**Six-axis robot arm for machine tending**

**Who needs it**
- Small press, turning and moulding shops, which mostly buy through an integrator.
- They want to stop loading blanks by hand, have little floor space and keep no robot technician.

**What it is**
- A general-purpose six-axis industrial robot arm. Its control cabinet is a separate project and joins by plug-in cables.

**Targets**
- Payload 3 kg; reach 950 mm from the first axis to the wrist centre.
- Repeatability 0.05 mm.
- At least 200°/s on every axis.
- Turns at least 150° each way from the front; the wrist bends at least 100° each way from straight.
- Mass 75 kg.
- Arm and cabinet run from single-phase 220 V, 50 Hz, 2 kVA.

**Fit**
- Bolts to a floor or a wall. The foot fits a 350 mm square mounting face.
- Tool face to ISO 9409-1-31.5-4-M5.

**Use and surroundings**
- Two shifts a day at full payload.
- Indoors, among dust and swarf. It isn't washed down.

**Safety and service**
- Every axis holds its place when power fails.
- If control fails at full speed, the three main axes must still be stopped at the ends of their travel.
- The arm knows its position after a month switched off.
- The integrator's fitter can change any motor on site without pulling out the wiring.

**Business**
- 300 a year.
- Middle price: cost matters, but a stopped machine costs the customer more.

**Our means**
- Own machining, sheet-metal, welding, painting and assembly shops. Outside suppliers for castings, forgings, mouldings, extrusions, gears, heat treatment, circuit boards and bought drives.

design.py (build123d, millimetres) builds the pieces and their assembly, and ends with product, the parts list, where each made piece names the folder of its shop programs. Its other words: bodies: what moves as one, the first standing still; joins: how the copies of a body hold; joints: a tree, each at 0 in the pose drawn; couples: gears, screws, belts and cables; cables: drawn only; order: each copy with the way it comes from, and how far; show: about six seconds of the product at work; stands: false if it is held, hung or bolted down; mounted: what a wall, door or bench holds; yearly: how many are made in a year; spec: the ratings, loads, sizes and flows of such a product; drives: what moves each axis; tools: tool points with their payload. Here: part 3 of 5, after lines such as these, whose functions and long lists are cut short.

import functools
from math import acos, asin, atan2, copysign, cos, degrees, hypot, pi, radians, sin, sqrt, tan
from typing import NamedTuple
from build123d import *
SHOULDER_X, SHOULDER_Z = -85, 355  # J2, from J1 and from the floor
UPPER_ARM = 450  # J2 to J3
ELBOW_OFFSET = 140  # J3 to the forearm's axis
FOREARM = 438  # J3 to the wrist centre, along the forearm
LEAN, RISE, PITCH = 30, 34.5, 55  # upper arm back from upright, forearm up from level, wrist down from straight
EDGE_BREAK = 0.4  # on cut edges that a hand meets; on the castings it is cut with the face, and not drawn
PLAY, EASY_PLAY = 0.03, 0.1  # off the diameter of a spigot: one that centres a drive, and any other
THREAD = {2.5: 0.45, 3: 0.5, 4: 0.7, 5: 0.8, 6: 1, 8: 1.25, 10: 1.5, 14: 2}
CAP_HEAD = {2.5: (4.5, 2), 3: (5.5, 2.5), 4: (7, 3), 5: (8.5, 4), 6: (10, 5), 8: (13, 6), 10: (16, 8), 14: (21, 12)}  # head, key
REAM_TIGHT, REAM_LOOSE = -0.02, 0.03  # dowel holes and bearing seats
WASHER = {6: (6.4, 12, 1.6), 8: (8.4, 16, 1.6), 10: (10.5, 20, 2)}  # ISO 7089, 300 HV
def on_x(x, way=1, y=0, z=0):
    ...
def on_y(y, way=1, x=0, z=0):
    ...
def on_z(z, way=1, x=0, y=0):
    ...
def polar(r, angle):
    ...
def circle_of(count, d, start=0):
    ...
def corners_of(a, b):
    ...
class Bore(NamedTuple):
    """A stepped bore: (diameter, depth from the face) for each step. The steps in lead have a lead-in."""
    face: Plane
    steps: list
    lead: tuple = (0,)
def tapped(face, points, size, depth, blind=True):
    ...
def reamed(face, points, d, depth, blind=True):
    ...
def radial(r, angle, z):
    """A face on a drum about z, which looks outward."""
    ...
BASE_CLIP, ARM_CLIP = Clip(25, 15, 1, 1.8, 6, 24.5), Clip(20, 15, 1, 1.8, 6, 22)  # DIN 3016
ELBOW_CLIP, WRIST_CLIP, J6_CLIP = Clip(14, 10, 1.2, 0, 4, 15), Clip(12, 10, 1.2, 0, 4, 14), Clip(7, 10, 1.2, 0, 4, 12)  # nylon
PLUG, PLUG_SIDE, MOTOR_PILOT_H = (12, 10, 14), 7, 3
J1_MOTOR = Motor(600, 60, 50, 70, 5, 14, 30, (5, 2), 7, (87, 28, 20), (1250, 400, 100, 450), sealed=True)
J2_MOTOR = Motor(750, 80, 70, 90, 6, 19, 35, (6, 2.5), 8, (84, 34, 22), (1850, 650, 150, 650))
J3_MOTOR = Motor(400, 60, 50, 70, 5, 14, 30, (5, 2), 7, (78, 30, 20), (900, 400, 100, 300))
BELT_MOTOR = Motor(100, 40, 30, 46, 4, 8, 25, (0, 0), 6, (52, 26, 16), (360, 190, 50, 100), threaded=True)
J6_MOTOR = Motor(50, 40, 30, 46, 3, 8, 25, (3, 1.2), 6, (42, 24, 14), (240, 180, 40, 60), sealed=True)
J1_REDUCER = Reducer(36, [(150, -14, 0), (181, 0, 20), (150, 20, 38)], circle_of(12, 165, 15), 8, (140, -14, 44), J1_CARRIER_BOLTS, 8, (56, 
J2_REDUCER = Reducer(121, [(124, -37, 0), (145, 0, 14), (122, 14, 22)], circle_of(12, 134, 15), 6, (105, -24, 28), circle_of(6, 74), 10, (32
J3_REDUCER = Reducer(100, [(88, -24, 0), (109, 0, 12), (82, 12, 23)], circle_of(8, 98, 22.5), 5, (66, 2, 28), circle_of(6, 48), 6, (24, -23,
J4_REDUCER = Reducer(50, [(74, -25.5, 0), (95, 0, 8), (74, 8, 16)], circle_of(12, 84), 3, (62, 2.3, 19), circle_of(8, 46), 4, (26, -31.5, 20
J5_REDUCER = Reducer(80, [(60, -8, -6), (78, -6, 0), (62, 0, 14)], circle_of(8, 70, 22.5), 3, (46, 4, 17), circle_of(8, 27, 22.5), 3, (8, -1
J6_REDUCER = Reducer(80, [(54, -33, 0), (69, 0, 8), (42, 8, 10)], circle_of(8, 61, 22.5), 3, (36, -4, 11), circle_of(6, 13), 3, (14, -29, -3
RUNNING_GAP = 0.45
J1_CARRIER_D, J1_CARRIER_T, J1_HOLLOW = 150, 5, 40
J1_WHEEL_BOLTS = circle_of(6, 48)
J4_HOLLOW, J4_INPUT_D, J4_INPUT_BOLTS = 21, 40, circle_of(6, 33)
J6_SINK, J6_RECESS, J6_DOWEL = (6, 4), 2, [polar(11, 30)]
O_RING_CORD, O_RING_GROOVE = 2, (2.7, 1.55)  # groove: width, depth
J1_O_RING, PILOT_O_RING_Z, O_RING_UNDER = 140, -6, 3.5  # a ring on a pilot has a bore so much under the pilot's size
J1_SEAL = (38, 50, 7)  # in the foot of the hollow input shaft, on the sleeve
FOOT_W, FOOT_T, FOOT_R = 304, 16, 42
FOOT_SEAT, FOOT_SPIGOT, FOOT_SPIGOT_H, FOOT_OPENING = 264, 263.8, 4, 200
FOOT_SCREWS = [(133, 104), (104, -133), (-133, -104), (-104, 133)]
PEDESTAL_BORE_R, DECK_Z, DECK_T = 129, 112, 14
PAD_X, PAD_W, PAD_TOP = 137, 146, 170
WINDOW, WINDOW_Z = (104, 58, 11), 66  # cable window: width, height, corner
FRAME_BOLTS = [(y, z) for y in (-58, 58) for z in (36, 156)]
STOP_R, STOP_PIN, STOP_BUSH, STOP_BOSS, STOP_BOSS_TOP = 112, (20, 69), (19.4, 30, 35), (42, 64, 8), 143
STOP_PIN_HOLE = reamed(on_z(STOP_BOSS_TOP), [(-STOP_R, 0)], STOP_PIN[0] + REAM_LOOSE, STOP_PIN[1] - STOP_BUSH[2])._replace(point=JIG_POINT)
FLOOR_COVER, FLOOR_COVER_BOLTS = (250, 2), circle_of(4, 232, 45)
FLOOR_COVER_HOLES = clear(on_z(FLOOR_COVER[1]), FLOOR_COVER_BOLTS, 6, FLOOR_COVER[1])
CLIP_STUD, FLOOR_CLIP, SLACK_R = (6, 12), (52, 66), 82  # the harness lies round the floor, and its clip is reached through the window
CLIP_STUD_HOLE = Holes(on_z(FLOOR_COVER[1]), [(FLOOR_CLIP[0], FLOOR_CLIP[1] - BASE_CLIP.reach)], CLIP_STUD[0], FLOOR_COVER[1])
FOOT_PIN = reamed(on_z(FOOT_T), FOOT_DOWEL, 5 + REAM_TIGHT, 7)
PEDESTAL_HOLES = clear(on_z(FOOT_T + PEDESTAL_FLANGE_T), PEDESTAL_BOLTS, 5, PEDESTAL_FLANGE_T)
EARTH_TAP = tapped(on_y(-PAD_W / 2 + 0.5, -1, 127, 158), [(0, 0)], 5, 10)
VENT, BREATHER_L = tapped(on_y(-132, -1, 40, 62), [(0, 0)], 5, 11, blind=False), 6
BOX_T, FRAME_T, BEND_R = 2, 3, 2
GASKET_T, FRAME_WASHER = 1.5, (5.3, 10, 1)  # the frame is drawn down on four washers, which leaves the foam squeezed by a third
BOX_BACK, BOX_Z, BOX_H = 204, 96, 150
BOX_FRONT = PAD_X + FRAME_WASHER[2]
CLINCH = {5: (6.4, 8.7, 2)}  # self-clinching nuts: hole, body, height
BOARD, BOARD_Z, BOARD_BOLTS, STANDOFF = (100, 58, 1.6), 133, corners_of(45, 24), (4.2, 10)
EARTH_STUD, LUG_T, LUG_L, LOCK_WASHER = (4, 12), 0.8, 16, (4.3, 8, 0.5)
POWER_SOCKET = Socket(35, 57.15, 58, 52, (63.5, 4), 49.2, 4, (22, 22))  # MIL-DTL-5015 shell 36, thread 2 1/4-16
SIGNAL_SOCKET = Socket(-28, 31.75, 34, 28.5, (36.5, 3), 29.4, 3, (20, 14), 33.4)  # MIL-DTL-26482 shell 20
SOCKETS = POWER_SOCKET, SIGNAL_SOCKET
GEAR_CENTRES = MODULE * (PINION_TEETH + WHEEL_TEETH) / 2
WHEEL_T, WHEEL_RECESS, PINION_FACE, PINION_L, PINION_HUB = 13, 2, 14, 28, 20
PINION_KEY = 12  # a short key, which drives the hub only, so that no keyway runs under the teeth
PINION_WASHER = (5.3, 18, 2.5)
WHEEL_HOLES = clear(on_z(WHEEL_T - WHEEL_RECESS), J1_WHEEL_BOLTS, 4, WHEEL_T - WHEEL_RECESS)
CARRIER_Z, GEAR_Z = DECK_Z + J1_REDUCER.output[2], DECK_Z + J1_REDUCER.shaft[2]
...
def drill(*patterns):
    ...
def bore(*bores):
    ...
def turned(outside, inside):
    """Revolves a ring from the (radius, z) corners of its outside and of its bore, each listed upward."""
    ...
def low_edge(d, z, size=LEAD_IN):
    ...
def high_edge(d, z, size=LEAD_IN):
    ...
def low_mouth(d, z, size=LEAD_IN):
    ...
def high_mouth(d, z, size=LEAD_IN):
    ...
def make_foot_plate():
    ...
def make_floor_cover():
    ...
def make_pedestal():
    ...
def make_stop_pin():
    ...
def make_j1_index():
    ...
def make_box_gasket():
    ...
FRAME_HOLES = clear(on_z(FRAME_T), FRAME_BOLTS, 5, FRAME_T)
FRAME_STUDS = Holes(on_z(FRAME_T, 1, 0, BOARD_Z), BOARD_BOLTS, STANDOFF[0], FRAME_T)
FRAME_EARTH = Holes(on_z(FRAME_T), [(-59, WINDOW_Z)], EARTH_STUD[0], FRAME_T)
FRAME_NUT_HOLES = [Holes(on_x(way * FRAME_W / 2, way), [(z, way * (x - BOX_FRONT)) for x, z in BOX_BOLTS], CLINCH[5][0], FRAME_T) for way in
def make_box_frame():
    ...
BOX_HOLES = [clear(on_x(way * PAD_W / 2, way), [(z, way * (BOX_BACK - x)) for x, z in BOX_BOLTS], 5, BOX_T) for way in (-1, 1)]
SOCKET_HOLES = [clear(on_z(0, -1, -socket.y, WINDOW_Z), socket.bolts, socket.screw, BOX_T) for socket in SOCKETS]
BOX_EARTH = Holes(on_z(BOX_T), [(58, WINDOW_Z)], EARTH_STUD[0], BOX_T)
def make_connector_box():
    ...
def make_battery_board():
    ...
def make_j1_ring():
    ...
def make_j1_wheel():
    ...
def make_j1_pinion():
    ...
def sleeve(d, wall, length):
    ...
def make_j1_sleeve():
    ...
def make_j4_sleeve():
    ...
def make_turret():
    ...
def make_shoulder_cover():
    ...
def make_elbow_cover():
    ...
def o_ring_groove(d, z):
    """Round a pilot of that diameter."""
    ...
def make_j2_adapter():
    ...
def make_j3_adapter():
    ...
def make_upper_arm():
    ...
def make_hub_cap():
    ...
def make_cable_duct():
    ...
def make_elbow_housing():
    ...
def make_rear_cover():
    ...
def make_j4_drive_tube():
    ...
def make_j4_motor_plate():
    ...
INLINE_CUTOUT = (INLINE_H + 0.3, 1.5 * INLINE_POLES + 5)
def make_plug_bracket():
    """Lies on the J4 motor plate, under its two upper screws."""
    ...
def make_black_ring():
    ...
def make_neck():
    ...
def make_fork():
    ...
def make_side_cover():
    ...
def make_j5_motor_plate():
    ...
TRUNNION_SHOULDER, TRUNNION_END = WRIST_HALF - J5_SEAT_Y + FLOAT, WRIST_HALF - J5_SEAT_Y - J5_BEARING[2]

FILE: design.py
TRUNNION_SECTION = ([*low_edge(J5_BEARING[0], TRUNNION_END), (J5_BEARING[0] / 2, TRUNNION_SHOULDER), (14, TRUNNION_SHOULDER), (14, -6.5),
                     *low_edge(TRUNNION_SPIGOT, -6.5), (TRUNNION_SPIGOT / 2, 0), (TRUNNION_FLANGE[0] / 2, 0), *high_edge(*TRUNNION_FLANGE)],
                    [*low_mouth(TRUNNION_BORE, TRUNNION_END, 1), *high_mouth(TRUNNION_BORE, TRUNNION_FLANGE[1], 1)])


def make_j5_trunnion():
    with BuildPart() as trunnion:
        turned(*TRUNNION_SECTION)
        drill(TRUNNION_HOLES)
    return trunnion.part


# ================================================================ wrist
def make_wrist_body():
    with BuildPart() as body:
        prism(oblong(WRIST_REAR - WRIST_FRONT, WRIST_H, WRIST_R, (WRIST_REAR + WRIST_FRONT) / 2), on_y(WRIST_HALF, -1), 2 * WRIST_HALF)
        chamfer(body.faces().filter_by(Axis.Y).edges(), EDGE_BREAK)
        prism(oblong(*WRIST_POCKET, WRIST_POCKET_Y), on_x(WRIST_REAR), J6_BACK_X - WRIST_REAR, Mode.SUBTRACT)
        bore(WRIST_J6_BORE, WRIST_J5_SEAT, WRIST_BEARING_SEAT)
        drill(WRIST_J6_TAPS, WRIST_J5_HOLES, WRIST_TAPS, WRIST_ZERO)
    return body.part


GUIDE_SECTION = ([*low_edge(GUIDE_FOOT[0] + GUIDE_PRESS, 0, 0.3), ((GUIDE_FOOT[0] + GUIDE_PRESS) / 2, GUIDE_FOOT[1]), (GUIDE_D / 2, GUIDE_FOOT[1]), *high_edge(GUIDE_D, GUIDE_L)],
                 [*low_mouth(GUIDE_BORE, 0, 1.5), *high_mouth(GUIDE_BORE, GUIDE_L)])
GUIDE_WAY = slot(GUIDE_SLOT[0], GUIDE_SLOT[1] - GUIDE_SLOT[0] / 2, GUIDE_L)  # open at the end, so that the plugs pass first


def make_cable_guide():
    with BuildPart() as guide:
        turned(*GUIDE_SECTION)
        prism(GUIDE_WAY, radial(GUIDE_D / 2, 0, 0), -GUIDE_D / 2, Mode.SUBTRACT)
    return guide.part


def make_wrist_cover():
    with BuildPart() as cover:
        prism(oblong(*LID_PLATE), Plane.XY, LID_T)
        prism(oblong(*LID_DOME), Plane.XY, LID_H)
        chamfer(cover.edges().group_by(Axis.Z)[-1], LID_BEVEL)
        prism(oblong(*LID_POCKET[:3]), Plane.XY, LID_POCKET[3], Mode.SUBTRACT)
        drill(LID_HOLES)
    return cover.part


NOSE_STEP = J6_REDUCER.output[2] - J6_RECESS - J6_REDUCER.case[1][2] + TOOL_L - TOOL_HEAD - 0.5
NOSE_SECTION = ([*low_edge(NOSE_D, 0, 0.3), *high_edge(NOSE_D, NOSE_L)],
                [*low_mouth(NOSE_SEAL[1], 0), (NOSE_SEAL[1] / 2, NOSE_SEAL_DEPTH), (NOSE_SEAL[0] / 2 + 0.5, NOSE_SEAL_DEPTH),
                 (NOSE_SEAL[0] / 2 + 0.5, NOSE_STEP), (TOOL_D / 2 + 0.5, NOSE_STEP), (TOOL_D / 2 + 0.5, NOSE_L)])
TOOL_SECTION = ([*low_edge(NOSE_SEAL[0], 0, 1), (NOSE_SEAL[0] / 2, TOOL_L - TOOL_HEAD), (TOOL_D / 2, TOOL_L - TOOL_HEAD), *high_edge(TOOL_D, TOOL_L)],
                [(0, 0), (0, TOOL_L - TOOL_RECESS[1]), (TOOL_RECESS[0] / 2, TOOL_L - TOOL_RECESS[1]), *high_mouth(TOOL_RECESS[0], TOOL_L)])


def make_nose():
    with BuildPart() as nose:
        turned(*NOSE_SECTION)
        drill(NOSE_HOLES, NOSE_ZERO)
    return nose.part


def make_tool_flange():
    with BuildPart() as flange:
        turned(*TOOL_SECTION)
        drill(TOOL_TAPS, TOOL_PIN, TOOL_HOLES, TOOL_DOWEL, TOOL_ZERO)
    return flange.part


# ================================================================ bought parts, to their outer and mating sizes
def hexagon(across_flats):
    return Face(Wire.make_polygon([polar(across_flats / 2 / cos(pi / 6), 60 * k) for k in range(6)]))


def cap_screw(size, length):
    head, key = CAP_HEAD[size]
    with BuildPart() as screw:
        spin([(0, -length), *low_edge(size, -length, 0.1 * size), (size / 2, 0), (head / 2, 0), *high_edge(head, size, 0.08 * size), (0, size)])
        prism(hexagon(key), on_z(size), -0.55 * size, Mode.SUBTRACT)
    return screw.part


def button_screw(size, length):
    head, height, key = {5: (9.5, 2.75, 3), 6: (10.5, 3.3, 4)}[size]
    with BuildPart() as screw:
        spin([(0, -length), *low_edge(size, -length, 0.1 * size), (size / 2, 0), (head / 2, 0), (head / 2, 0.15 * height),
              (0.38 * head, 0.7 * height), (0.22 * head, height), (0, height)])
        prism(hexagon(key), on_z(height), -0.6 * height, Mode.SUBTRACT)
    return screw.part


def dowel(d, length):
    with BuildPart() as pin:
        spin([(0, 0), *low_edge(d, 0, 0.1 * d), *high_edge(d, length, 0.1 * d), (0, length)])
    return pin.part


def plain_ring(bore_d, d, width):
    return sleeve(d, (d - bore_d) / 2, width)


def bearing_inner(d, outer, width):
    with BuildPart() as ring:
        turned([(d / 2 + 1.9, 0), (d / 2 + 1.9, width)], [*low_mouth(d, 0, 0.3), *high_mouth(d, width, 0.3)])
    return ring.part


def bearing_outer(d, outer, width):
    with BuildPart() as ring:
        turned([*low_edge(outer, 0, 0.3), *high_edge(outer, width, 0.3)], [(d / 2 + 1.95, 0), (d / 2 + 1.95, width)])
    return ring.part


def clinch_stud(size, length):
    with BuildPart() as stud:
        spin([(0, 0), (size / 2, 0), *high_edge(size, length, 0.6 * THREAD[size]), (0, length)])
    return stud.part


def clinch_nut(size):
    hole, body, height = CLINCH[size]
    with BuildPart() as nut:
        turned([(hole / 2, -0.9), (hole / 2, 0), (body / 2, 0), (body / 2, height)], [(size / 2, -0.9), (size / 2, height)])
    return nut.part


def make_clip_nut():
    with BuildPart() as nut:
        prism(hexagon(10), Plane.XY, 5.2)
        spin([(0, 5.2), (4.7, 5.2), (4, 7), (0, 7)])
        Hole(CLIP_STUD[0] / 2)
    return nut.part


def clip_band(clip):
    """A loop round the bundle, and two legs for the screw."""
    t, end = clip.band, clip.reach + clip.width / 2
    r, bend, upper = clip.centre - t / 2, 2, clip.legs - t / 2
    fall = degrees(asin((clip.centre - upper - bend) / (r + bend)))
    knee = polar(r + bend, fall)[0]
    with BuildPart() as band:
        with BuildLine(Plane.XZ) as path:
            Line((end, t / 2), (0, t / 2))
            CenterArc((0, clip.centre), r, -90, -270 - fall)
            CenterArc((knee, upper + bend), bend, 180 - fall, 90 + fall)
            Line((knee, upper), (end, upper))
        with BuildSketch(on_x(end, -1, 0, t / 2)):
            Rectangle(clip.width, t)
        sweep(path=path.line)
        with Locations((clip.reach, 0)):
            Cylinder(clip.screw / 2 + 0.2, 6, mode=Mode.SUBTRACT)
    return band.part


def clip_liner(clip):
    with BuildPart() as liner:
        with BuildSketch(Plane.YZ):
            with Locations((0, clip.band + clip.liner / 2)):
                Rectangle(clip.width + 2.4, clip.liner)
        revolve(axis=Axis((0, 0, clip.centre), (0, 1, 0)), revolution_arc=300)
    return liner.part


def post_tap(sizes, clip):
    return tapped(on_z(sizes[1]), [(0, 0)], clip.screw, min(10, sizes[1] - 3), blind=False)


def clip_post(sizes, clip):
    across, length, stud = sizes
    with BuildPart() as post:
        prism(hexagon(across), Plane.XY, length)
        spin([(0, -stud), *low_edge(clip.screw, -stud, 0.4), (clip.screw / 2, 0), (0, 0)])
        drill(post_tap(sizes, clip))
    return post.part


def make_cable_channel():
    width, height, back, length = CHANNEL
    right = [(width / 2, 0), (width / 2, height), (J6_CLIP.d / 2, height), (J6_CLIP.d / 2, back)]
    with BuildPart() as strip:
        prism(outline(right + [(-x, y) for x, y in right[::-1]]), Plane.XY, length)
    return strip.part


def inline_plug():
    """Both halves, mated. The panel lies from z = 0 to BRACKET_T, between the flange and the barbs of two sprung ears."""
    half, (front, back) = INLINE_CUTOUT[1] / 2 - 0.1, INLINE_ENDS
    right = [(half, front), (half, -1.5), (half + 1.5, -1.5), (half + 1.5, 0), (half, 0), (half, BRACKET_T + 0.1), (half + 0.6, BRACKET_T + 0.1),
             (half - 0.3, BRACKET_T + 3), (half - 0.9, BRACKET_T + 3), (half - 0.9, front + 1.5), (half - 2, front + 1.5), (half - 2, back)]
    with BuildPart() as plug:
        prism(outline(right + [(-x, z) for x, z in right[::-1]]), on_y(INLINE_H / 2, -1), INLINE_H)
    return plug.part


def make_earth_lug():
    with BuildPart() as lug:
        prism(slot(8, 3, 0, 3, 90), Plane.XY, LUG_T)
        disc(4.4, 7, LUG_L, on_y(0, 1, 0, 2.2))
        Hole(2.15)
    return lug.part


def make_earth_nut():
    with BuildPart() as nut:
        prism(hexagon(7), Plane.XY, 3.2)
        Hole(EARTH_STUD[0] / 2)
    return nut.part


def make_cable_gland():
    """Its hexagon seats on z = 0, and its dome nut is drawn down on the bundle."""
    (thread, _, length), (across, height) = GLAND_THREAD, GLAND_HEX
    with BuildPart() as gland:
        spin([(0, -length), *low_edge(thread, -length, 0.8), (thread / 2, 0), (across / 2 - 1, 0), (across / 2 - 1, GLAND_H, 7), (0, GLAND_H)])
        for z in (0, 1.6 * height):
            prism(hexagon(across), on_z(z), height)
        Hole(ARM_CLIP.d / 2)
        disc(DUCT_BORE - 2, -length, height, mode=Mode.SUBTRACT)
    return gland.part


def o_ring(d):
    with BuildPart() as ring:
        Torus((d + O_RING_CORD) / 2, O_RING_CORD / 2)
    return ring.part


def lip_seal(d, outer, width):
    """Its air side lies on z = 0."""
    r, room = d / 2, (outer - d) / 2
    case = [(0.93, 0), (1, 0.1), (1, 0.9), (0.93, 1), (0.76, 1), (0.72, 0.28)]
    lip = [(0.3, 0.28), (0.36, 0.88), (0.23, 0.95), (0, 0.72), (0.205, 0.28), (0.22, 0)]
    with BuildPart() as seal:
        spin([(r + a * room, b * width) for a, b in case] + [(r + a * width, b * width) for a, b in lip])
    return seal.part


def make_grommet():
    with BuildPart() as grommet:
        turned([*low_edge(CABLE_WAY, -GROMMET_L, 1.5), (CABLE_WAY / 2, 0), (GROMMET_COLLAR[0] / 2, 0), (GROMMET_COLLAR[0] / 2, GROMMET_COLLAR[1])],
               [*low_mouth(GROMMET_BORE, -GROMMET_L, 1.5), *high_mouth(GROMMET_BORE, GROMMET_COLLAR[1], 1.5)])
    return grommet.part


def make_dust_plug():
    d, length, head, height = DUST_PLUG
    with BuildPart() as plug:
        spin([(0, -length), *low_edge(d, -length), (d / 2, 0), (head / 2, 0), (head / 2, height, 0.5), (0, height)])
    return plug.part


def stop_buffer(buffer):
    with BuildPart() as pad:
        spin([(0, -buffer.stud), *low_edge(buffer.screw, -buffer.stud), (buffer.screw / 2, 0), (buffer.d / 2, 0), (buffer.d / 2, buffer.height, 2), (0, buffer.height)])
    return pad.part


NIPPLE_THREAD_L = 5.5


def make_grease_nipple():
    with BuildPart() as nipple:
        prism(hexagon(7), Plane.XY, 3)
        spin([(0, -NIPPLE_THREAD_L), *low_edge(GREASE_THREAD, -NIPPLE_THREAD_L), (GREASE_THREAD / 2, 3), (2.45, 4.4), (2.45, 5.8), (3.25, 6.8), (3.25, 7.9), (1.6, 10.5), (0, 10.5)])
        disc(2.5, -NIPPLE_THREAD_L, 3, mode=Mode.SUBTRACT)
    return nipple.part


def round_socket(socket):
    """Its flange bears on z = 0 from behind."""
    (side, thick), (inside, outside) = socket.flange, socket.lengths
    with BuildPart() as shell:
        prism(oblong(side, side, 4), Plane.XY, -thick)
        disc(socket.rear, -inside, -thick)
        disc(socket.d, 0, outside)
        if socket.bayonet:
            for angle in (90, 210, 330):
                disc(2, -1, (socket.bayonet - socket.d) / 2, radial(socket.d / 2, angle, outside - 4))
        disc(socket.d - 4, -1, outside, mode=Mode.SUBTRACT)
        prism(oblong(3, 3, 0.5, 0, socket.d / 2 - 2.5), on_z(-1), outside - 1)  # key
        with Locations(on_z(2)):
            with Locations(*circle_of(12, 0.63 * socket.d), *circle_of(6, 0.3 * socket.d)):
                Cylinder(0.8, 8)
        drill(socket.taps)
    return shell.part


def motor_block(motor, low, high):
    """A length of the square case, with its corners cut back for the screws."""
    side, notch = motor.frame, motor.circle / 2 * cos(pi / 4) - CAP_HEAD[motor.screw][0] / 2 - 0.6
    prism(oblong(side, side, side / 8), on_z(low), high - low)
    for x, y in corners_of(notch + 15, notch + 15):
        prism(oblong(30, 30, 3, x, y), on_z(low), high - low, Mode.SUBTRACT)


def motor_plug(motor, encoder):
    middle = motor.plug(encoder)
    with Locations(middle - Vector(0, 2, 0)):
        Box(PLUG[0], PLUG[1] + 4, PLUG[2])


def motor_stator(motor):
    length = motor.lengths[0]
    with BuildPart() as stator:
        motor_block(motor, -length, -motor.flange)
        prism(oblong(motor.frame, motor.frame, motor.frame / 7), on_z(0), -motor.flange)
        spin([(0, 0), ((motor.pilot - PLAY) / 2, 0), *high_edge(motor.pilot - PLAY, MOTOR_PILOT_H, 0.3), (0, MOTOR_PILOT_H)])
        disc(0.5 * motor.frame + 1, 7 - length, -motor.flange - 6, mode=Mode.SUBTRACT)
        disc(motor.shaft + 3.2, -length, MOTOR_PILOT_H, mode=Mode.SUBTRACT)
        drill(motor.holes._replace(d=motor.screw) if motor.threaded else motor.holes)
    return stator.part


def motor_brake(motor):
    stator, brake, _ = motor.lengths
    with BuildPart() as case:
        motor_block(motor, -stator - brake, -stator)
        motor_plug(motor, False)
        disc(motor.shaft + 3.2, -stator - brake, -stator, mode=Mode.SUBTRACT)
    return case.part


def motor_encoder(motor):
    end, start, r = -sum(motor.lengths), -sum(motor.lengths[:2]), motor.frame / 2 - 1
    with BuildPart() as cap:
        spin([(0, end), (r, end, 4), (r, start), (0.6 * r, start), (0.6 * r, end + 3), (0, end + 3)])
        motor_plug(motor, True)
    return cap.part


def shaft_flats(d, low, high):
    for face in J5_INPUT_PULLEY.screw_faces:
        prism(oblong(high - low + 1, d, 0.1, (low + high) / 2), face.offset(d / 2 - SHAFT_FLAT), 1, Mode.SUBTRACT)


def motor_rotor(motor):
    stator, brake, _ = motor.lengths
    width, height = motor.key
    with BuildPart() as rotor:
        spin([(0, MOTOR_PILOT_H), (motor.shaft / 2, MOTOR_PILOT_H), *high_edge(motor.shaft, motor.reach), (0, motor.reach)])
        disc(motor.shaft + 3, -stator - brake - 6, MOTOR_PILOT_H + 0.5)
        disc(0.5 * motor.frame, 7.3 - stator, -motor.flange - 6.3)  # magnets
        disc(0.45 * motor.frame, -stator - brake - 7, -stator - brake - 6)  # code disc
        if motor is J1_MOTOR:
            prism(slot(width, (PINION_KEY - width) / 2, 0, MOTOR_PILOT_H + 2 + PINION_KEY / 2, 90), on_x(0), motor.shaft / 2 + height)
            drill(SHAFT_END_TAP)
        elif width:
            prism(slot(width, 0.2 * motor.reach, 0, 0.66 * motor.reach, 90), on_x(0), motor.shaft / 2 + height)
        else:
            shaft_flats(motor.shaft, motor.reach - 16, motor.reach)
    return rotor.part


SHAFT_END_TAP = tapped(on_z(J1_MOTOR.reach), [(0, 0)], 5, 12.5, blind=False)
J1_INPUT_TAPS = tapped(on_z(J1_REDUCER.shaft[2]), J1_WHEEL_BOLTS, 4, 10.5, blind=False)
J4_INPUT_TAPS = tapped(on_z(J4_REDUCER.shaft[1], -1), J4_INPUT_BOLTS, 3, 5, blind=False)
J6_CASE_TAPS = [tapped(on_z(J6_REDUCER.back, -1), J6_MOTOR.bolts, 3, 7.5, blind=False), tapped(on_z(J6_REDUCER.case[1][2]), NOSE_BOLTS, 2.5, 5.5, blind=False)]
J6_CASE_HOLES = J6_REDUCER.holes._replace(sink=J6_SINK)
J6_PIN = reamed(on_z(J6_REDUCER.output[2] - J6_RECESS), J6_DOWEL, 4 + REAM_LOOSE, 5, blind=False)


def adapter_taps(unit, plate):
    return tapped(on_z(unit.back, -1), plate.bolts, plate.screw, 11.5, blind=False)


def output_taps(unit):
    depth = {3: 8.5, 4: 7, 6: 15.5, 8: 16.5, 10: 21}[unit.output_screw]
    return tapped(on_z(unit.output[2] - J6_RECESS * (unit is J6_REDUCER)), unit.output_bolts, unit.output_screw, depth, blind=False)


def reducer_case(unit, plate=None):
    with BuildPart() as case:
        for d, low, high in unit.case:
            disc(d - PLAY, low, high)
        chamfer(case.edges().group_by(Axis.Z)[0], 0.3)
        disc(unit.output[0] + 2 * RUNNING_GAP, unit.output[1] - RUNNING_GAP, unit.output[2], mode=Mode.SUBTRACT)
        Hole(unit.shaft[0] / 2 + RUNNING_GAP)
        drill(J6_CASE_HOLES if unit is J6_REDUCER else unit.holes)
        if plate:
            bore(Bore(on_z(unit.back, -1), [(plate.spigot, ADAPTER_SPIGOT_H + 0.2)]))
            o_ring_groove(unit.body, PILOT_O_RING_Z)
            drill(adapter_taps(unit, plate))
        if unit is J6_REDUCER:
            bore(Bore(on_z(unit.back, -1), [(J6_MOTOR.pilot, MOTOR_PILOT_H + 0.7)]))
            drill(*J6_CASE_TAPS)
    return case.part


def reducer_output(unit, pins=()):
    d, low, face = unit.output
    with BuildPart() as output:
        spin([(0, low), ((d - PLAY) / 2, low), *high_edge(d - PLAY, face, 0.3), (0, face)])
        if unit is J1_REDUCER:
            r, (width, depth) = (J1_O_RING + O_RING_CORD) / 2, O_RING_GROOVE
            disc(J1_CARRIER_D - PLAY, face - J1_CARRIER_T, face)
            spin([(r - width / 2, face - depth), (r + width / 2, face - depth), (r + width / 2, face), (r - width / 2, face)], mode=Mode.SUBTRACT)
            drill(CARRIER_PIN_HOLES)
        if unit is J2_REDUCER:
            drill(*J2_GREASE_TAPS)
        if unit is J6_REDUCER:
            bore(Bore(on_z(face), [(NOSE_SEAL[0] + PLAY, J6_RECESS)]))
            drill(J6_PIN)
        disc(unit.shaft[0] + 2 * RUNNING_GAP, low, unit.shaft[2] + RUNNING_GAP, mode=Mode.SUBTRACT)
        drill(output_taps(unit))
        if pins:
            drill(reamed(on_z(face), pins, 6 + REAM_LOOSE, ARM_DOWEL_OUT + 1, blind=False))
    return output.part


def reducer_input(unit, motor=None):
    d, low, high = unit.shaft
    with BuildPart() as shaft:
        disc(d - PLAY * (unit is J1_REDUCER), low, high)
        if unit is J1_REDUCER:
            Hole(J1_HOLLOW / 2)
            bore(Bore(on_z(low, -1), [J1_SEAL[1:]]))
            drill(J1_INPUT_TAPS)
        if unit is J4_REDUCER:
            disc(J4_INPUT_D - PLAY, low, unit.back - 0.4)
            Hole(J4_HOLLOW / 2)
            drill(J4_INPUT_TAPS)
        if unit is J5_REDUCER:
            shaft_flats(d, low, unit.back - 1)
        if unit in (J2_REDUCER, J3_REDUCER):  # lead-in for the adapter's seal
            chamfer(shaft.edges().group_by(Axis.Z)[0], 1)
        if motor:  # keyed bore for the motor's shaft
            end, to = unit.back - ADAPTER_T * (unit is not J6_REDUCER) + motor.reach + 0.5, motor.shaft / 2 + motor.key[1] + 0.3
            bore(Bore(on_z(low, -1), [(motor.shaft + 0.02, end - low)]))
            with Locations((to / 2, 0, (low + end) / 2)):
                Box(to, motor.key[0], end - low, mode=Mode.SUBTRACT)
    return shaft.part


def set_screw_taps(sizes):
    r = sizes.hub[0] / 2 if sizes.hub else pitch_radius(sizes.teeth)
    return [tapped(face.offset(r), [(0, 0)], SET_SCREW[0], r - sizes.bore / 2 + 0.5, blind=False) for face in sizes.screw_faces]

def pulley(sizes):
    r, half, teeth = pitch_radius(sizes.teeth) - BELT_LAND, PULLEY_FACE / 2, sizes.teeth
    grooves = [polar(r - depth, 360 * k / teeth + degrees(along / r)) for k in range(teeth) for along, depth in ((-1.15, 0), (-0.75, 1.28), (0.75, 1.28), (1.15, 0))]
    with BuildPart() as wheel:
        prism(Face(Wire.make_polygon(grooves)), on_z(-half), PULLEY_FACE)
        disc(2 * r + 3.4, 0, PULLEY_RIM, on_z(sizes.flange * half, sizes.flange))
        if sizes.hub:
            disc(*sizes.hub)
        Hole(sizes.bore / 2 + 0.01)
        drill(*set_screw_taps(sizes))
    return wheel.part


def set_screw(size, length):
    with BuildPart() as screw:
        spin([(0, -length), *low_edge(size, -length, 0.12 * size), (size / 2, 0), (0, 0)])
        prism(hexagon(size / 2), Plane.XY, -0.65 * size, Mode.SUBTRACT)
    return screw.part


def belt_point(first, second, centres, s, out):
    """The point s along the pitch line, clockwise from the top of the first pulley, and so far outside it."""
    r1, r2 = pitch_radius(first), pitch_radius(second)
    a = asin((r1 - r2) / centres)
    run, wrap = centres * cos(a), r2 * (pi - 2 * a)
    if s < run:
        return (r1 + out) * sin(a) + s * cos(a), (r1 + out) * cos(a) - s * sin(a)
    if s < run + wrap:
        x, y = polar(r2 + out, degrees(pi / 2 - a - (s - run) / r2))
        return centres + x, y
    s -= run + wrap
    if s < run:
        return centres + (r2 + out) * sin(a) - s * cos(a), -(r2 + out) * cos(a) - s * sin(a)
    return polar(r1 + out, degrees(a - pi / 2 - (s - run) / r1))


def pulley_turns(first, second, centres):
    """How far each pulley is turned, so that its grooves take the belt's teeth."""
    r1, r2 = pitch_radius(first), pitch_radius(second)
    a = asin((r1 - r2) / centres)
    return degrees(pi / 2 - a + BELT_PITCH / 2 / r1), degrees(pi / 2 - a + (centres * cos(a) - BELT_PITCH / 2) / r2)


def belt(teeth, first, second, centres):
    half = [(along, -BELT_LAND - depth) for along, depth in BELT_TOOTH]
    tooth = [(-along, out) for along, out in half[::-1]] + half
    inside = [belt_point(first, second, centres, (k + 0.5) * BELT_PITCH + along, out) for k in range(teeth) for along, out in tooth]
    r1, r2 = pitch_radius(first) + BELT_BACK, pitch_radius(second) + BELT_BACK
    a = asin((r1 - r2) / centres)
    (x1, y1), (x2, y2) = (r1 * sin(a), r1 * cos(a)), (centres + r2 * sin(a), r2 * cos(a))
    with BuildPart() as loop:
        with BuildLine() as back:
            Line((x1, y1), (x2, y2))
            ThreePointArc((x2, y2), (centres + r2, 0), (x2, -y2))
            Line((x2, -y2), (x1, -y1))
            ThreePointArc((x1, -y1), (-r1, 0), (x1, y1))
        extrude(Pos(0, 0, -BELT_W / 2) * Face(back.wire(), [Wire.make_polygon(inside)]), BELT_W, (0, 0, 1))
    return loop.part


# ================================================================ where everything lies
WORLD = Location()
ARM = Pos(SHOULDER_X, 0, SHOULDER_Z) * Rot(0, LEAN, 0)
ELBOW = ARM * Pos(0, 0, UPPER_ARM) * Rot(0, RISE - LEAN, 0)
FORK = ELBOW * Pos(-FOREARM, 0, ELBOW_OFFSET)
WRIST = FORK * Rot(0, -PITCH, 0)


def up(height):
    return Pos(0, 0, height)


def clip_at(clip, seat, angle):
    """The clip whose screw stands on that seat."""
    return seat * Rot(0, 0, angle) * Pos(-clip.reach, 0)


FLIP = Rot(180, 0, 0)
FLOOR_COVER_AT = up(FOOT_T + FOOT_SPIGOT_H)
FRAME_AT = on_x(BOX_FRONT).location
BOX_AT = Plane((BOX_BACK, 0, 0), x_dir=(0, -1, 0), z_dir=(-1, 0, 0)).location
BOARD_AT = FRAME_AT * Pos(0, BOARD_Z, STANDOFF[1])
EARTHS_AT = [FRAME_AT * FRAME_EARTH.seats[0], BOX_AT * BOX_EARTH.seats[0], ARM * ARM_EARTH.seats[0] * Rot(0, 0, 90)]
FRAME_NUTS_AT = [FRAME_AT * seat for holes in FRAME_NUT_HOLES for seat in holes.from_behind.seats]
BREATHER_AT = VENT.seats[0] * up(-2)
CLIP_STUD_AT = FLOOR_COVER_AT * CLIP_STUD_HOLE.seats[0]
CLIPS_AT = [clip_at(BASE_CLIP, CLIP_STUD_AT, -90), clip_at(BASE_CLIP, TURRET_CLIP_SEAT.location, 180)]
SOCKETS_AT = [on_x(BOX_BACK - BOX_T, 1, socket.y, WINDOW_Z).location for socket in SOCKETS]
STOP_PIN_AT = STOP_PIN_HOLE.seats[0]
BUFFERS_AT = [stop.seat.location for stop in J2_STOPS] + [ELBOW * stop.seat.location for stop in J3_STOPS]
GREASE_PLUGS_AT = [taps.seats[0] * up(-1.2) for taps in RING_PLUG_TAPS]
J1_AT, WHEEL_AT = up(DECK_Z), up(GEAR_Z)
J1_MOTOR_AT = Plane((GEAR_CENTRES, 0, RING_TOP), x_dir=(1, 0, 0), z_dir=(0, 0, -1)).location
PINION_AT = J1_MOTOR_AT * up(MOTOR_PILOT_H + 0.5 + PINION_L) * FLIP
J2_AT, J2_OUTPUT_AT = J2_FAR.location, ARM * on_y(JOINT_Y).location
J2_ADAPTER_AT = J2_AT * up(J2_REDUCER.back - ADAPTER_T)
J2_MOTOR_AT = J2_ADAPTER_AT * Rot(0, 0, -90)
SHOULDER_COVER_AT = J2_NEAR.location * up(-COVER_REBATE)
CAPS_AT = [ARM * face.location for face in HUBS_FAR]
J3_AT, J3_OUTPUT_AT = ELBOW * J3_FAR.location, ARM * on_y(JOINT_Y, 1, 0, UPPER_ARM).location
J3_ADAPTER_AT = J3_AT * up(J3_REDUCER.back - ADAPTER_T)
J3_MOTOR_AT = J3_ADAPTER_AT * Rot(0, 0, 180)
ELBOW_COVER_AT = ELBOW * ELBOW_TAPS.face.location * up(-COVER_REBATE)
REAR_COVER_AT = ELBOW * REAR_TAPS.face.location
DUCTS_AT = [TURRET_DUCT.location, ELBOW * ELBOW_DUCT.location]
GLANDS_AT = [duct * DUCT_MOUTH.face.location for duct in DUCTS_AT]
ELBOW_POST_AT = ELBOW * ELBOW_POST_TAP.from_behind.seats[0]
ELBOW_CLIP_AT = clip_at(ELBOW_CLIP, ELBOW_POST_AT * up(ELBOW_POST[1]), -90 - ELBOW_CLIP_SLANT)
ARM_POSTS_AT = [ARM * seat for seat in ARM_POST_TAPS.seats]
ARM_CLIPS_AT = [clip_at(ARM_CLIP, post * up(ARM_POST[1]), 0) for post in ARM_POSTS_AT]
J2_GREASE_AT = [J2_OUTPUT_AT * taps.seats[0] for taps in J2_GREASE_TAPS]
OUTPUT_SEATS_AT = [[ARM * seat for seat in holes.seats] for holes in (J2_OUTPUT_HOLES, J3_OUTPUT_HOLES)]
J4_AT = ELBOW * J4_TAPS.face.location
TUBE_AT = ELBOW * on_x(J4_INPUT_X, 1, 0, ELBOW_OFFSET).location
J4_PLATE_AT = ELBOW * LEDGE_TAPS.face.location
BRACKET_AT = J4_PLATE_AT * up(J4_PLATE_T)
INLINES_AT = {lead: BRACKET_AT * Pos(x, INLINE_Z) * Rot(0, 0, 90) for lead, x in INLINE_PLACES.items()}
POST_AT = BRACKET_AT * Pos(*POST_AT_PLATE, BRACKET_T)
J4_MOTOR_AT = J4_PLATE_AT * Pos(0, -J4_CENTRES) * Rot(0, 0, 90)
J4_BELT_AT = J4_PLATE_AT * up(J4_BELT_OUT) * Rot(0, 0, -90)
BLACK_AT = J4_AT * up(J4_REDUCER.output[2])
NECK_AT = BLACK_AT * up(BLACK_TO)
J5_AT, J5_OUTPUT_AT = FORK * on_y(-J5_SEAT_Y).location, WRIST * on_y(-J5_SEAT_Y).location
J5_PLATE_AT = FORK * on_y(-J5_MOTOR_Y, -1, J5_CENTRES).location
J5_MOTOR_AT = J5_PLATE_AT * Rot(0, 0, -90)
J5_BELT_AT = FORK * on_y(-J5_MOTOR_Y - J5_BELT_OUT, -1).location
TRUNNION_AT = FORK * on_y(J5_SEAT_Y).location
J5_BEARING_AT = TRUNNION_AT * up(TRUNNION_END)
GUIDE_AT = WRIST * on_y(GUIDE_Y).location * Rot(0, 0, 90)
SIDES_AT = [FORK * NEAR_CHEEK.location, FORK * FAR_CHEEK.location]
J6_AT = WRIST * WRIST_J6_TAPS.face.location
J6_MOTOR_AT = J6_AT * up(J6_REDUCER.back) * Rot(0, 0, 180)
LID_AT = WRIST * WRIST_TAPS.face.location
NOSE_AT = J6_AT * up(J6_REDUCER.case[1][2])
TOOL_AT = J6_AT * up(J6_REDUCER.output[2] - J6_RECESS)
WRIST_CLIPS_AT = [clip_at(WRIST_CLIP, POST_AT * up(POST[1]), 0), clip_at(WRIST_CLIP, FORK * FORK_CLIP_TAP.seats[0], 90)]
J6_CLIP_AT = clip_at(J6_CLIP, FORK * CHEEK_CLIP_TAP.seats[0], 90)
CHANNEL_AT = WRIST * Plane((CHANNEL_X, WRIST_POCKET_Y + WRIST_POCKET[0] / 2, 0), x_dir=(0, 0, 1), z_dir=(1, 0, 0)).location


def pulleys_at(belt_at, first, second, centres):
    return [belt_at * Pos(x, 0) * Rot(0, 0, turn) for x, turn in zip((0, centres), pulley_turns(first, second, centres))]


PULLEYS_AT = dict(zip(PULLEYS, pulleys_at(J4_BELT_AT, *J4_TEETH, J4_CENTRES) + pulleys_at(J5_BELT_AT, *J5_TEETH, J5_CENTRES)))


def clocked(frame, pulley_at):
    """The frame, turned so that its shaft's flats lie under the pulley's set screws."""
    return Plane(frame.position, x_dir=Plane(pulley_at).x_dir, z_dir=Plane(frame).z_dir).location


def set_screws_at(name):
    sizes = PULLEYS[name]
    return [PULLEYS_AT[name] * face.offset(sizes.bore / 2 - sizes.flats + SET_SCREW[1]).location for face in sizes.screw_faces]


BELT_ROTORS_AT = [clocked(J4_MOTOR_AT, PULLEYS_AT["Small pulley"]), clocked(J5_MOTOR_AT, PULLEYS_AT["J5 motor pulley"])]
J5_INPUT_AT = clocked(J5_AT, PULLEYS_AT["J5 input pulley"])
SET_SCREWS_AT = [place for name in PULLEYS for place in set_screws_at(name)]


class Fixing(NamedTuple):
    body: str
    size: float
    length: float
    places: list
    finish: str = "black steel"
    standard: str = "ISO4762"


def seats(holes, *frames):
    return [frame * seat for frame in frames for seat in holes.seats]


def on_clip(clip, *frames):
    return [frame * Pos(clip.reach, 0, clip.legs) for frame in frames]


YELLOW = "#ffb400 paint"
SCREWS = {
    "Levelling screw": Fixing("base", 14, 20, [Pos(x, y, 20) for x, y in FOOT_SCREWS]),
    "Floor cover screw": Fixing("base", 6, 12, seats(FLOOR_COVER_HOLES, FLOOR_COVER_AT)),
    "Pedestal screw": Fixing("base", 5, 16, PEDESTAL_HOLES.seats),
    "Bonding screw": Fixing("base", 5, 8, EARTH_TAP.seats),
    "Frame screw": Fixing("base", 5, 12, seats(FRAME_HOLES, FRAME_AT)),
    "Board screw": Fixing("base", 3, 8, [BOARD_AT * Pos(x, y, BOARD[2]) for x, y in BOARD_BOLTS]),
    "Power socket screw": Fixing("base", 4, 6, seats(SOCKET_HOLES[0], BOX_AT)),
    "Socket screw": Fixing("base", 3, 5, seats(SOCKET_HOLES[1], BOX_AT)),
    "Box screw": Fixing("base", 5, 8, [seat for holes in BOX_HOLES for seat in seats(holes, BOX_AT)]),
    "J1 case screw": Fixing("base", 8, 30, seats(J1_REDUCER.holes, J1_AT)),
    "J1 wheel screw": Fixing("J1 input", 4, 20, seats(WHEEL_HOLES, WHEEL_AT)),
    "Pinion screw": Fixing("J1 rotor", 5, 14, [PINION_AT * FLIP * up(PINION_WASHER[2])]),
    "J1 carrier screw": Fixing("turret", 8, 45, [seat * up(WASHER[8][2]) for seat in RING_HOLES.seats]),
    "Grease port screw": Fixing("turret", GREASE_THREAD, 8, RING_GREASE_TAPS[1].seats, "zinc steel", "ISO7380"),
    "Turret clip screw": Fixing("turret", 6, 45, TURRET_CLIP_HOLE.seats),
    "J1 motor screw": Fixing("turret", 5, 16, seats(J1_MOTOR.holes, J1_MOTOR_AT)),
    "Turret screw": Fixing("turret", 8, 20, TURRET_HOLES.seats, YELLOW),
    "Index screw": Fixing("turret", 6, 20, INDEX_HOLES.seats, YELLOW),
    "Turret duct screw": Fixing("turret", 5, 16, seats(DUCT_HOLES, DUCTS_AT[0])),
    "J2 adapter screw": Fixing("turret", 6, 20, seats(J2_ADAPTER.holes, J2_ADAPTER_AT)),
    "J2 motor screw": Fixing("turret", 6, 16, seats(J2_MOTOR.holes, J2_MOTOR_AT)),
    "J2 case screw": Fixing("turret", 6, 25, seats(J2_REDUCER.holes, J2_AT)),
    "Shoulder cover screw": Fixing("turret", 5, 20, seats(SHOULDER_COVER_HOLES, SHOULDER_COVER_AT), YELLOW),
    "J2 output screw": Fixing("upper arm", 10, 30, [seat * up(WASHER[10][2]) for seat in OUTPUT_SEATS_AT[0]]),
    "J2 grease screw": Fixing("upper arm", GREASE_THREAD, 8, J2_GREASE_AT[1:], "zinc steel", "ISO7380"),
    "J3 output screw": Fixing("upper arm", 6, 25, [seat * up(WASHER[6][2]) for seat in OUTPUT_SEATS_AT[1]]),
    "Arm earth screw": Fixing("upper arm", 4, 10, [EARTHS_AT[2] * up(LOCK_WASHER[2] + LUG_T)], "zinc steel"),
    "Arm clip screw": Fixing("upper arm", 6, 10, on_clip(ARM_CLIP, *ARM_CLIPS_AT)),
    "Hub cap screw": Fixing("upper arm", 4, 10, seats(CAP_HOLES, *CAPS_AT)),
    "J3 adapter screw": Fixing("elbow", 5, 20, seats(J3_ADAPTER.holes, J3_ADAPTER_AT)),
    "J3 motor screw": Fixing("elbow", 5, 16, seats(J3_MOTOR.holes, J3_MOTOR_AT)),
    "J3 case screw": Fixing("elbow", 5, 20, seats(J3_REDUCER.holes, J3_AT)),
    "Elbow duct screw": Fixing("elbow", 5, 16, seats(DUCT_HOLES, DUCTS_AT[1])),
    "Post clip screw": Fixing("elbow", 4, 8, on_clip(WRIST_CLIP, WRIST_CLIPS_AT[0]) + on_clip(ELBOW_CLIP, ELBOW_CLIP_AT)),
    "Elbow cover screw": Fixing("elbow", 4, 20, seats(ELBOW_COVER_HOLES, ELBOW_COVER_AT), YELLOW),
    "Accessory screw": Fixing("elbow", 8, 10, seats(ACCESSORY_TAPS, ELBOW), YELLOW),
    "J4 case screw": Fixing("elbow", 3, 16, seats(J4_REDUCER.holes, J4_AT)),
    "J4 motor screw": Fixing("elbow", 4, 14, seats(J4_MOTOR_SLOTS, J4_PLATE_AT)),
    "J4 plate screw": Fixing("elbow", 4, 16, [BRACKET_AT * Pos(x, y, BRACKET_T * (y > 0)) for x, y in J4_PLATE_BOLTS]),
    "Rear cover screw": Fixing("elbow", 4, 20, seats(REAR_COVER_HOLES, REAR_COVER_AT)),
    "Drive tube screw": Fixing("J4 input", 3, 8, seats(TUBE_HOLES, TUBE_AT)),
    "J4 output screw": Fixing("forearm", 4, 20, seats(BLACK_HOLES, BLACK_AT)),
    "Neck screw": Fixing("forearm", 5, 20, seats(NECK_REAR_HOLES, NECK_AT), YELLOW, "ISO7380"),
    "Fork screw": Fixing("forearm", 5, 20, seats(NECK_FRONT_HOLES, NECK_AT), YELLOW),
    "J5 case screw": Fixing("forearm", 3, 12, seats(J5_REDUCER.holes, J5_AT)),
    "J5 motor screw": Fixing("forearm", 4, 16, seats(J5_PLATE_HOLES, J5_PLATE_AT)),
    "J5 plate screw": Fixing("forearm", 4, 10, seats(J5_PLATE_SLOTS, J5_PLATE_AT)),
    "Trunnion screw": Fixing("forearm", 3, 8, seats(TRUNNION_HOLES, TRUNNION_AT)),
    "Fork clip screw": Fixing("forearm", 4, 8, on_clip(WRIST_CLIP, WRIST_CLIPS_AT[1]) + on_clip(J6_CLIP, J6_CLIP_AT)),
    "Side cover screw": Fixing("forearm", 3, 10, seats(SIDE_HOLES, *SIDES_AT)),
    "J5 output screw": Fixing("wrist", 3, 8, seats(WRIST_J5_HOLES, WRIST)),
    "J6 case screw": Fixing("wrist", 3, 10, seats(J6_CASE_HOLES, J6_AT)),
    "J6 motor screw": Fixing("wrist", 3, 12, seats(J6_MOTOR.holes, J6_MOTOR_AT)),
    "Wrist cover screw": Fixing("wrist", 3, 10, seats(LID_HOLES, LID_AT), YELLOW),
    "Nose screw": Fixing("wrist", 2.5, 20, seats(NOSE_HOLES, NOSE_AT)),
    "Flange screw": Fixing("flange", 3, 25, seats(TOOL_HOLES, TOOL_AT)),
}
DOWELS = {  # each is pressed into a made piece on the bench, to the floor of a blind hole or to a stop on the punch, and slides into its mate
    "Foot dowel": Fixing("base", 5, 12, seats(FOOT_PIN, up(-FOOT_PIN.depth))),
    "Carrier dowel": Fixing("turret", *CARRIER_DOWEL, [Pos(x, y, CARRIER_Z - CARRIER_PIN_OUT) for x, y in CARRIER_PINS]),
    "Turret dowel": Fixing("turret", 6, 12, seats(RING_PIN, up(-RING_PIN.depth))),
    "Arm dowel": Fixing("upper arm", 6, 16, [at * Pos(*pin[0], J2_REDUCER.output[2] - ARM_DOWEL_OUT) for at, pin in ((J2_OUTPUT_AT, J2_DOWEL), (J3_OUTPUT_AT, J3_DOWEL))]),
    "Neck dowel": Fixing("forearm", 4, 10, [frame * pin.seats[0] * up(-pin.depth) for frame, pin in ((BLACK_AT, BLACK_PIN), (FORK, FORK_PIN))]),
    "Flange dowel": Fixing("flange", 4, 10, [TOOL_AT * seat * up(-TOOL_DOWEL.depth) for seat in TOOL_DOWEL.seats]),
}


@functools.cache
def standard_screw(standard, size, length):
    return (cap_screw if standard == "ISO4762" else button_screw)(size, length)


def screws(name):
    fixing = SCREWS[name]
    return [place * standard_screw(fixing.standard, fixing.size, fixing.length) for place in fixing.places]


def dowels(name):
    return at_each(DOWELS[name].places, dowel(DOWELS[name].size, DOWELS[name].length))


def at_each(places, piece):
    return [place * piece for place in places]


if __name__ == "__main__":
    assembly = Compound(children=[
        WORLD * make_foot_plate(),  # Foot plate-1
        FLOOR_COVER_AT * make_floor_cover(),  # Floor cover-1
        CLIP_STUD_AT * up(-FLOOR_COVER[1]) * clinch_stud(*CLIP_STUD),  # Clip stud-1
        *at_each(CLIPS_AT, clip_band(BASE_CLIP)),  # Clip band
        *at_each(CLIPS_AT, clip_liner(BASE_CLIP)),  # Clip liner
        *at_each(on_clip(BASE_CLIP, *CLIPS_AT), make_clip_nut()),  # Clip nut
        WORLD * make_pedestal(),  # Pedestal-1
        BREATHER_AT * set_screw(VENT.d, BREATHER_L),  # Breather-1
        STOP_PIN_AT * up(-STOP_PIN_HOLE.depth) * make_stop_pin(),  # Stop pin-1
        STOP_PIN_AT * plain_ring(*STOP_BUSH),  # Stop bush-1
        on_x(PAD_X).location * make_box_gasket(),  # Box gasket-1
        FRAME_AT * make_box_frame(),  # Box frame-1
        *at_each(seats(FRAME_STUDS, FRAME_AT * up(-FRAME_T)), plain_ring(3, *STANDOFF)),  # Standoff
        *at_each([on_x(PAD_X, 1, y, z).location for y, z in FRAME_BOLTS], plain_ring(*FRAME_WASHER)),  # Frame washer
        *at_each(FRAME_NUTS_AT, clinch_nut(5)),  # Frame nut
        *at_each([at * up(-t) for at, t in zip(EARTHS_AT, (FRAME_T, BOX_T))], clinch_stud(*EARTH_STUD)),  # Earth stud
        *at_each(EARTHS_AT, plain_ring(*LOCK_WASHER)),  # Earth lock washer
        *at_each([at * up(LOCK_WASHER[2]) for at in EARTHS_AT], make_earth_lug()),  # Earth lug
        *at_each([at * up(LOCK_WASHER[2] + LUG_T) for at in EARTHS_AT[:2]], make_earth_nut()),  # Earth nut
        BOARD_AT * make_battery_board(),  # Battery board-1
        BOX_AT * make_connector_box(),  # Connector box-1
        SOCKETS_AT[0] * round_socket(POWER_SOCKET),  # Power socket-1
        SOCKETS_AT[1] * round_socket(SIGNAL_SOCKET),  # Signal socket-1
        J1_AT * reducer_case(J1_REDUCER),  # J1 reducer case-1
        J1_AT * reducer_output(J1_REDUCER),  # J1 reducer carrier-1
        J1_AT * reducer_input(J1_REDUCER),  # J1 reducer input-1
        up(CARRIER_Z - O_RING_GROOVE[1] / 2) * o_ring(J1_O_RING),  # J1 O-ring-1
        WHEEL_AT * make_j1_wheel(),  # J1 wheel-1
        WORLD * make_j1_ring(),  # J1 ring-1
        *at_each(RING_HOLES.seats, plain_ring(*WASHER[8])),  # J1 carrier washer
        up(RING_TOP) * make_j1_sleeve(),  # J1 sleeve-1

        J1_AT * up(J1_REDUCER.shaft[1]) * lip_seal(*J1_SEAL),  # J1 seal-1
        *at_each([RING_GREASE_TAPS[0].seats[0], J2_GREASE_AT[0]], make_grease_nipple()),  # Grease nipple
        *at_each(GREASE_PLUGS_AT, set_screw(GREASE_THREAD, GREASE_PLUG_L)),  # Grease plug
        J1_MOTOR_AT * up(MOTOR_PILOT_H + O_RING_GROOVE[1] / 2) * o_ring(J1_MOTOR_O_RING),  # J1 motor O-ring-1
        J1_MOTOR_AT * motor_stator(J1_MOTOR),  # J1 motor stator-1
        J1_MOTOR_AT * motor_brake(J1_MOTOR),  # J1 motor brake-1
        J1_MOTOR_AT * motor_encoder(J1_MOTOR),  # J1 motor encoder-1
        J1_MOTOR_AT * motor_rotor(J1_MOTOR),  # J1 motor rotor-1
        PINION_AT * make_j1_pinion(),  # J1 pinion-1
        PINION_AT * FLIP * plain_ring(*PINION_WASHER),  # Pinion washer-1
        WORLD * make_turret(),  # Turret-1
        Pos(INDEX_X, 0, TURRET_UNDER - INDEX[2]) * make_j1_index(),  # J1 index-1
        *at_each(BUFFERS_AT[:2], stop_buffer(J2_BUFFER)),  # J2 buffer
        *at_each(BUFFERS_AT[2:], stop_buffer(J3_BUFFER)),  # J3 buffer
        SHOULDER_COVER_AT * make_shoulder_cover(),  # Shoulder cover-1
        J2_AT * reducer_case(J2_REDUCER, J2_ADAPTER),  # J2 reducer case-1
        J2_OUTPUT_AT * reducer_output(J2_REDUCER, J2_DOWEL),  # J2 reducer output-1
        J2_AT * Rot(0, 0, -90) * reducer_input(J2_REDUCER, J2_MOTOR),  # J2 reducer input-1
        J2_AT * up(PILOT_O_RING_Z) * o_ring(J2_REDUCER.body - O_RING_UNDER),  # J2 O-ring-1
        J2_ADAPTER_AT * make_j2_adapter(),  # J2 adapter-1
        J2_ADAPTER_AT * up(ADAPTER_O_RING_Z) * o_ring(J2_ADAPTER.spigot - O_RING_UNDER),  # J2 adapter O-ring-1
        J2_ADAPTER_AT * up(ADAPTER_T + ADAPTER_SPIGOT_H - J2_ADAPTER.seal[2]) * lip_seal(*J2_ADAPTER.seal),  # J2 input seal-1
        J2_MOTOR_AT * motor_stator(J2_MOTOR),  # J2 motor stator-1
        J2_MOTOR_AT * motor_brake(J2_MOTOR),  # J2 motor brake-1
        J2_MOTOR_AT * motor_encoder(J2_MOTOR),  # J2 motor encoder-1
        J2_MOTOR_AT * motor_rotor(J2_MOTOR),  # J2 motor rotor-1
        ARM * make_upper_arm(),  # Upper arm-1
        *at_each(CAPS_AT, make_hub_cap()),  # Hub cap
        *at_each(OUTPUT_SEATS_AT[0], plain_ring(*WASHER[10])),  # J2 output washer
        *at_each(OUTPUT_SEATS_AT[1], plain_ring(*WASHER[6])),  # J3 output washer
        *at_each(ARM_POSTS_AT, clip_post(ARM_POST, ARM_CLIP)),  # Arm clip post
        *at_each(ARM_CLIPS_AT, clip_band(ARM_CLIP)),  # Arm clip band
        *at_each(ARM_CLIPS_AT, clip_liner(ARM_CLIP)),  # Arm clip liner
        *at_each(DUCTS_AT, make_cable_duct()),  # Cable duct
        *at_each(DUCTS_AT, make_grommet()),  # Grommet
        *at_each(GLANDS_AT, make_cable_gland()),  # Cable gland
        ELBOW * make_elbow_housing(),  # Elbow housing-1
        ELBOW_COVER_AT * make_elbow_cover(),  # Elbow cover-1
        REAR_COVER_AT * make_rear_cover(),  # Rear cover-1
        ELBOW_POST_AT * clip_post(ELBOW_POST, ELBOW_CLIP),  # Elbow clip post-1
        ELBOW_CLIP_AT * clip_band(ELBOW_CLIP),  # Elbow clip-1
        J3_AT * reducer_case(J3_REDUCER, J3_ADAPTER),  # J3 reducer case-1
        J3_OUTPUT_AT * reducer_output(J3_REDUCER, J3_DOWEL),  # J3 reducer output-1
        J3_AT * Rot(0, 0, 180) * reducer_input(J3_REDUCER, J3_MOTOR),  # J3 reducer input-1
        J3_AT * up(PILOT_O_RING_Z) * o_ring(J3_REDUCER.body - O_RING_UNDER),  # J3 O-ring-1
        J3_ADAPTER_AT * make_j3_adapter(),  # J3 adapter-1
        J3_ADAPTER_AT * up(ADAPTER_O_RING_Z) * o_ring(J3_ADAPTER.spigot - O_RING_UNDER),  # J3 adapter O-ring-1
        J3_ADAPTER_AT * up(ADAPTER_T + ADAPTER_SPIGOT_H - J3_ADAPTER.seal[2]) * lip_seal(*J3_ADAPTER.seal),  # J3 input seal-1
        J3_MOTOR_AT * motor_stator(J3_MOTOR),  # J3 motor stator-1
        J3_MOTOR_AT * motor_brake(J3_MOTOR),  # J3 motor brake-1
        J3_MOTOR_AT * motor_encoder(J3_MOTOR),  # J3 motor encoder-1
        J3_MOTOR_AT * motor_rotor(J3_MOTOR),  # J3 motor rotor-1
        J4_AT * reducer_case(J4_REDUCER),  # J4 reducer case-1
        J4_AT * reducer_output(J4_REDUCER),  # J4 reducer output-1
        J4_AT * reducer_input(J4_REDUCER),  # J4 reducer input-1
        TUBE_AT * make_j4_drive_tube(),  # J4 drive tube-1
        J4_PLATE_AT * make_j4_motor_plate(),  # J4 motor plate-1
        BRACKET_AT * make_plug_bracket(),  # Plug bracket-1
        *at_each([INLINES_AT[k, False] for k in (4, 5)], inline_plug()),  # Wrist power plug
        *at_each([INLINES_AT[k, True] for k in (4, 5)], inline_plug()),  # Wrist signal plug
        POST_AT * clip_post(POST, WRIST_CLIP),  # Clip post-1
        *at_each(WRIST_CLIPS_AT, clip_band(WRIST_CLIP)),  # Wrist clip
        J6_CLIP_AT * clip_band(J6_CLIP),  # J6 clip-1
        J4_PLATE_AT * up(J4_BEARING_Z) * bearing_inner(*J4_BEARING),  # J4 bearing inner ring-1
        J4_PLATE_AT * up(J4_BEARING_Z) * bearing_outer(*J4_BEARING),  # J4 bearing outer ring-1
        *at_each([J4_MOTOR_AT, J5_MOTOR_AT], motor_stator(BELT_MOTOR)),  # Belt motor stator
        *at_each([J4_MOTOR_AT, J5_MOTOR_AT], motor_brake(BELT_MOTOR)),  # Belt motor brake
        *at_each([J4_MOTOR_AT, J5_MOTOR_AT], motor_encoder(BELT_MOTOR)),  # Belt motor encoder
        *at_each(BELT_ROTORS_AT, motor_rotor(BELT_MOTOR)),  # Belt motor rotor
        PULLEYS_AT["Large pulley"] * pulley(LARGE_PULLEY),  # Large pulley-1
        PULLEYS_AT["Small pulley"] * pulley(SMALL_PULLEY),  # Small pulley-1
        PULLEYS_AT["J5 input pulley"] * pulley(J5_INPUT_PULLEY),  # J5 input pulley-1
        PULLEYS_AT["J5 motor pulley"] * pulley(J5_MOTOR_PULLEY),  # J5 motor pulley-1
        *at_each(SET_SCREWS_AT, set_screw(*SET_SCREW)),  # Set screw
        J4_BELT_AT * belt(J4_BELT_TEETH, *J4_TEETH, J4_CENTRES),  # J4 belt-1
        ELBOW * J4_FRONT.location * up(-0.5) * FLIP * lip_seal(*J4_SEAL),  # J4 seal-1
        BLACK_AT * make_black_ring(),  # Black ring-1
        BLACK_AT * up(BLACK_FLOOR - J4_SLEEVE[2]) * make_j4_sleeve(),  # J4 sleeve-1
        NECK_AT * make_neck(),  # Neck-1
        FORK * make_fork(),  # Fork-1
        *at_each(SIDES_AT, make_side_cover()),  # Side cover
        J5_AT * reducer_case(J5_REDUCER),  # J5 reducer case-1
        J5_OUTPUT_AT * reducer_output(J5_REDUCER),  # J5 reducer output-1
        J5_INPUT_AT * reducer_input(J5_REDUCER),  # J5 reducer input-1
        J5_PLATE_AT * make_j5_motor_plate(),  # J5 motor plate-1
        J5_BELT_AT * belt(J5_BELT_TEETH, *J5_TEETH, J5_CENTRES),  # J5 belt-1
        TRUNNION_AT * make_j5_trunnion(),  # J5 trunnion-1
        FORK * FORK_ZERO.seats[0] * make_dust_plug(),  # Dust plug-1
        J5_BEARING_AT * bearing_inner(*J5_BEARING),  # J5 bearing inner ring-1
        J5_BEARING_AT * bearing_outer(*J5_BEARING),  # J5 bearing outer ring-1
        WRIST * make_wrist_body(),  # Wrist body-1
        GUIDE_AT * make_cable_guide(),  # Cable guide-1
        LID_AT * make_wrist_cover(),  # Wrist cover-1
        CHANNEL_AT * make_cable_channel(),  # Cable channel-1
        J6_AT * reducer_case(J6_REDUCER),  # J6 reducer case-1
        J6_AT * reducer_output(J6_REDUCER),  # J6 reducer output-1
        J6_AT * Rot(0, 0, 180) * reducer_input(J6_REDUCER, J6_MOTOR),  # J6 reducer input-1
        J6_MOTOR_AT * motor_stator(J6_MOTOR),  # J6 motor stator-1
        J6_MOTOR_AT * motor_brake(J6_MOTOR),  # J6 motor brake-1
        J6_MOTOR_AT * motor_encoder(J6_MOTOR),  # J6 motor encoder-1
        J6_MOTOR_AT * motor_rotor(J6_MOTOR),  # J6 motor rotor-1
        NOSE_AT * make_nose(),  # Nose-1
        NOSE_AT * up(NOSE_SEAL_DEPTH) * FLIP * lip_seal(*NOSE_SEAL),  # Nose seal-1
        TOOL_AT * make_tool_flange(),  # Tool flange-1
        *screws("Levelling screw"),  # Levelling screw
        *screws("Floor cover screw"),  # Floor cover screw
        *screws("Pedestal screw"),  # Pedestal screw
        *screws("Bonding screw"),  # Bonding screw
        *screws("Frame screw"),  # Frame screw
        *screws("Board screw"),  # Board screw
        *screws("Power socket screw"),  # Power socket screw
        *screws("Socket screw"),  # Socket screw
        *screws("Box screw"),  # Box screw
        *screws("J1 case screw"),  # J1 case screw
        *screws("J1 wheel screw"),  # J1 wheel screw
        *screws("Pinion screw"),  # Pinion screw
        *screws("J1 carrier screw"),  # J1 carrier screw
        *screws("Grease port screw"),  # Grease port screw
        *screws("Turret clip screw"),  # Turret clip screw
        *screws("J1 motor screw"),  # J1 motor screw
        *screws("Turret screw"),  # Turret screw
        *screws("Index screw"),  # Index screw
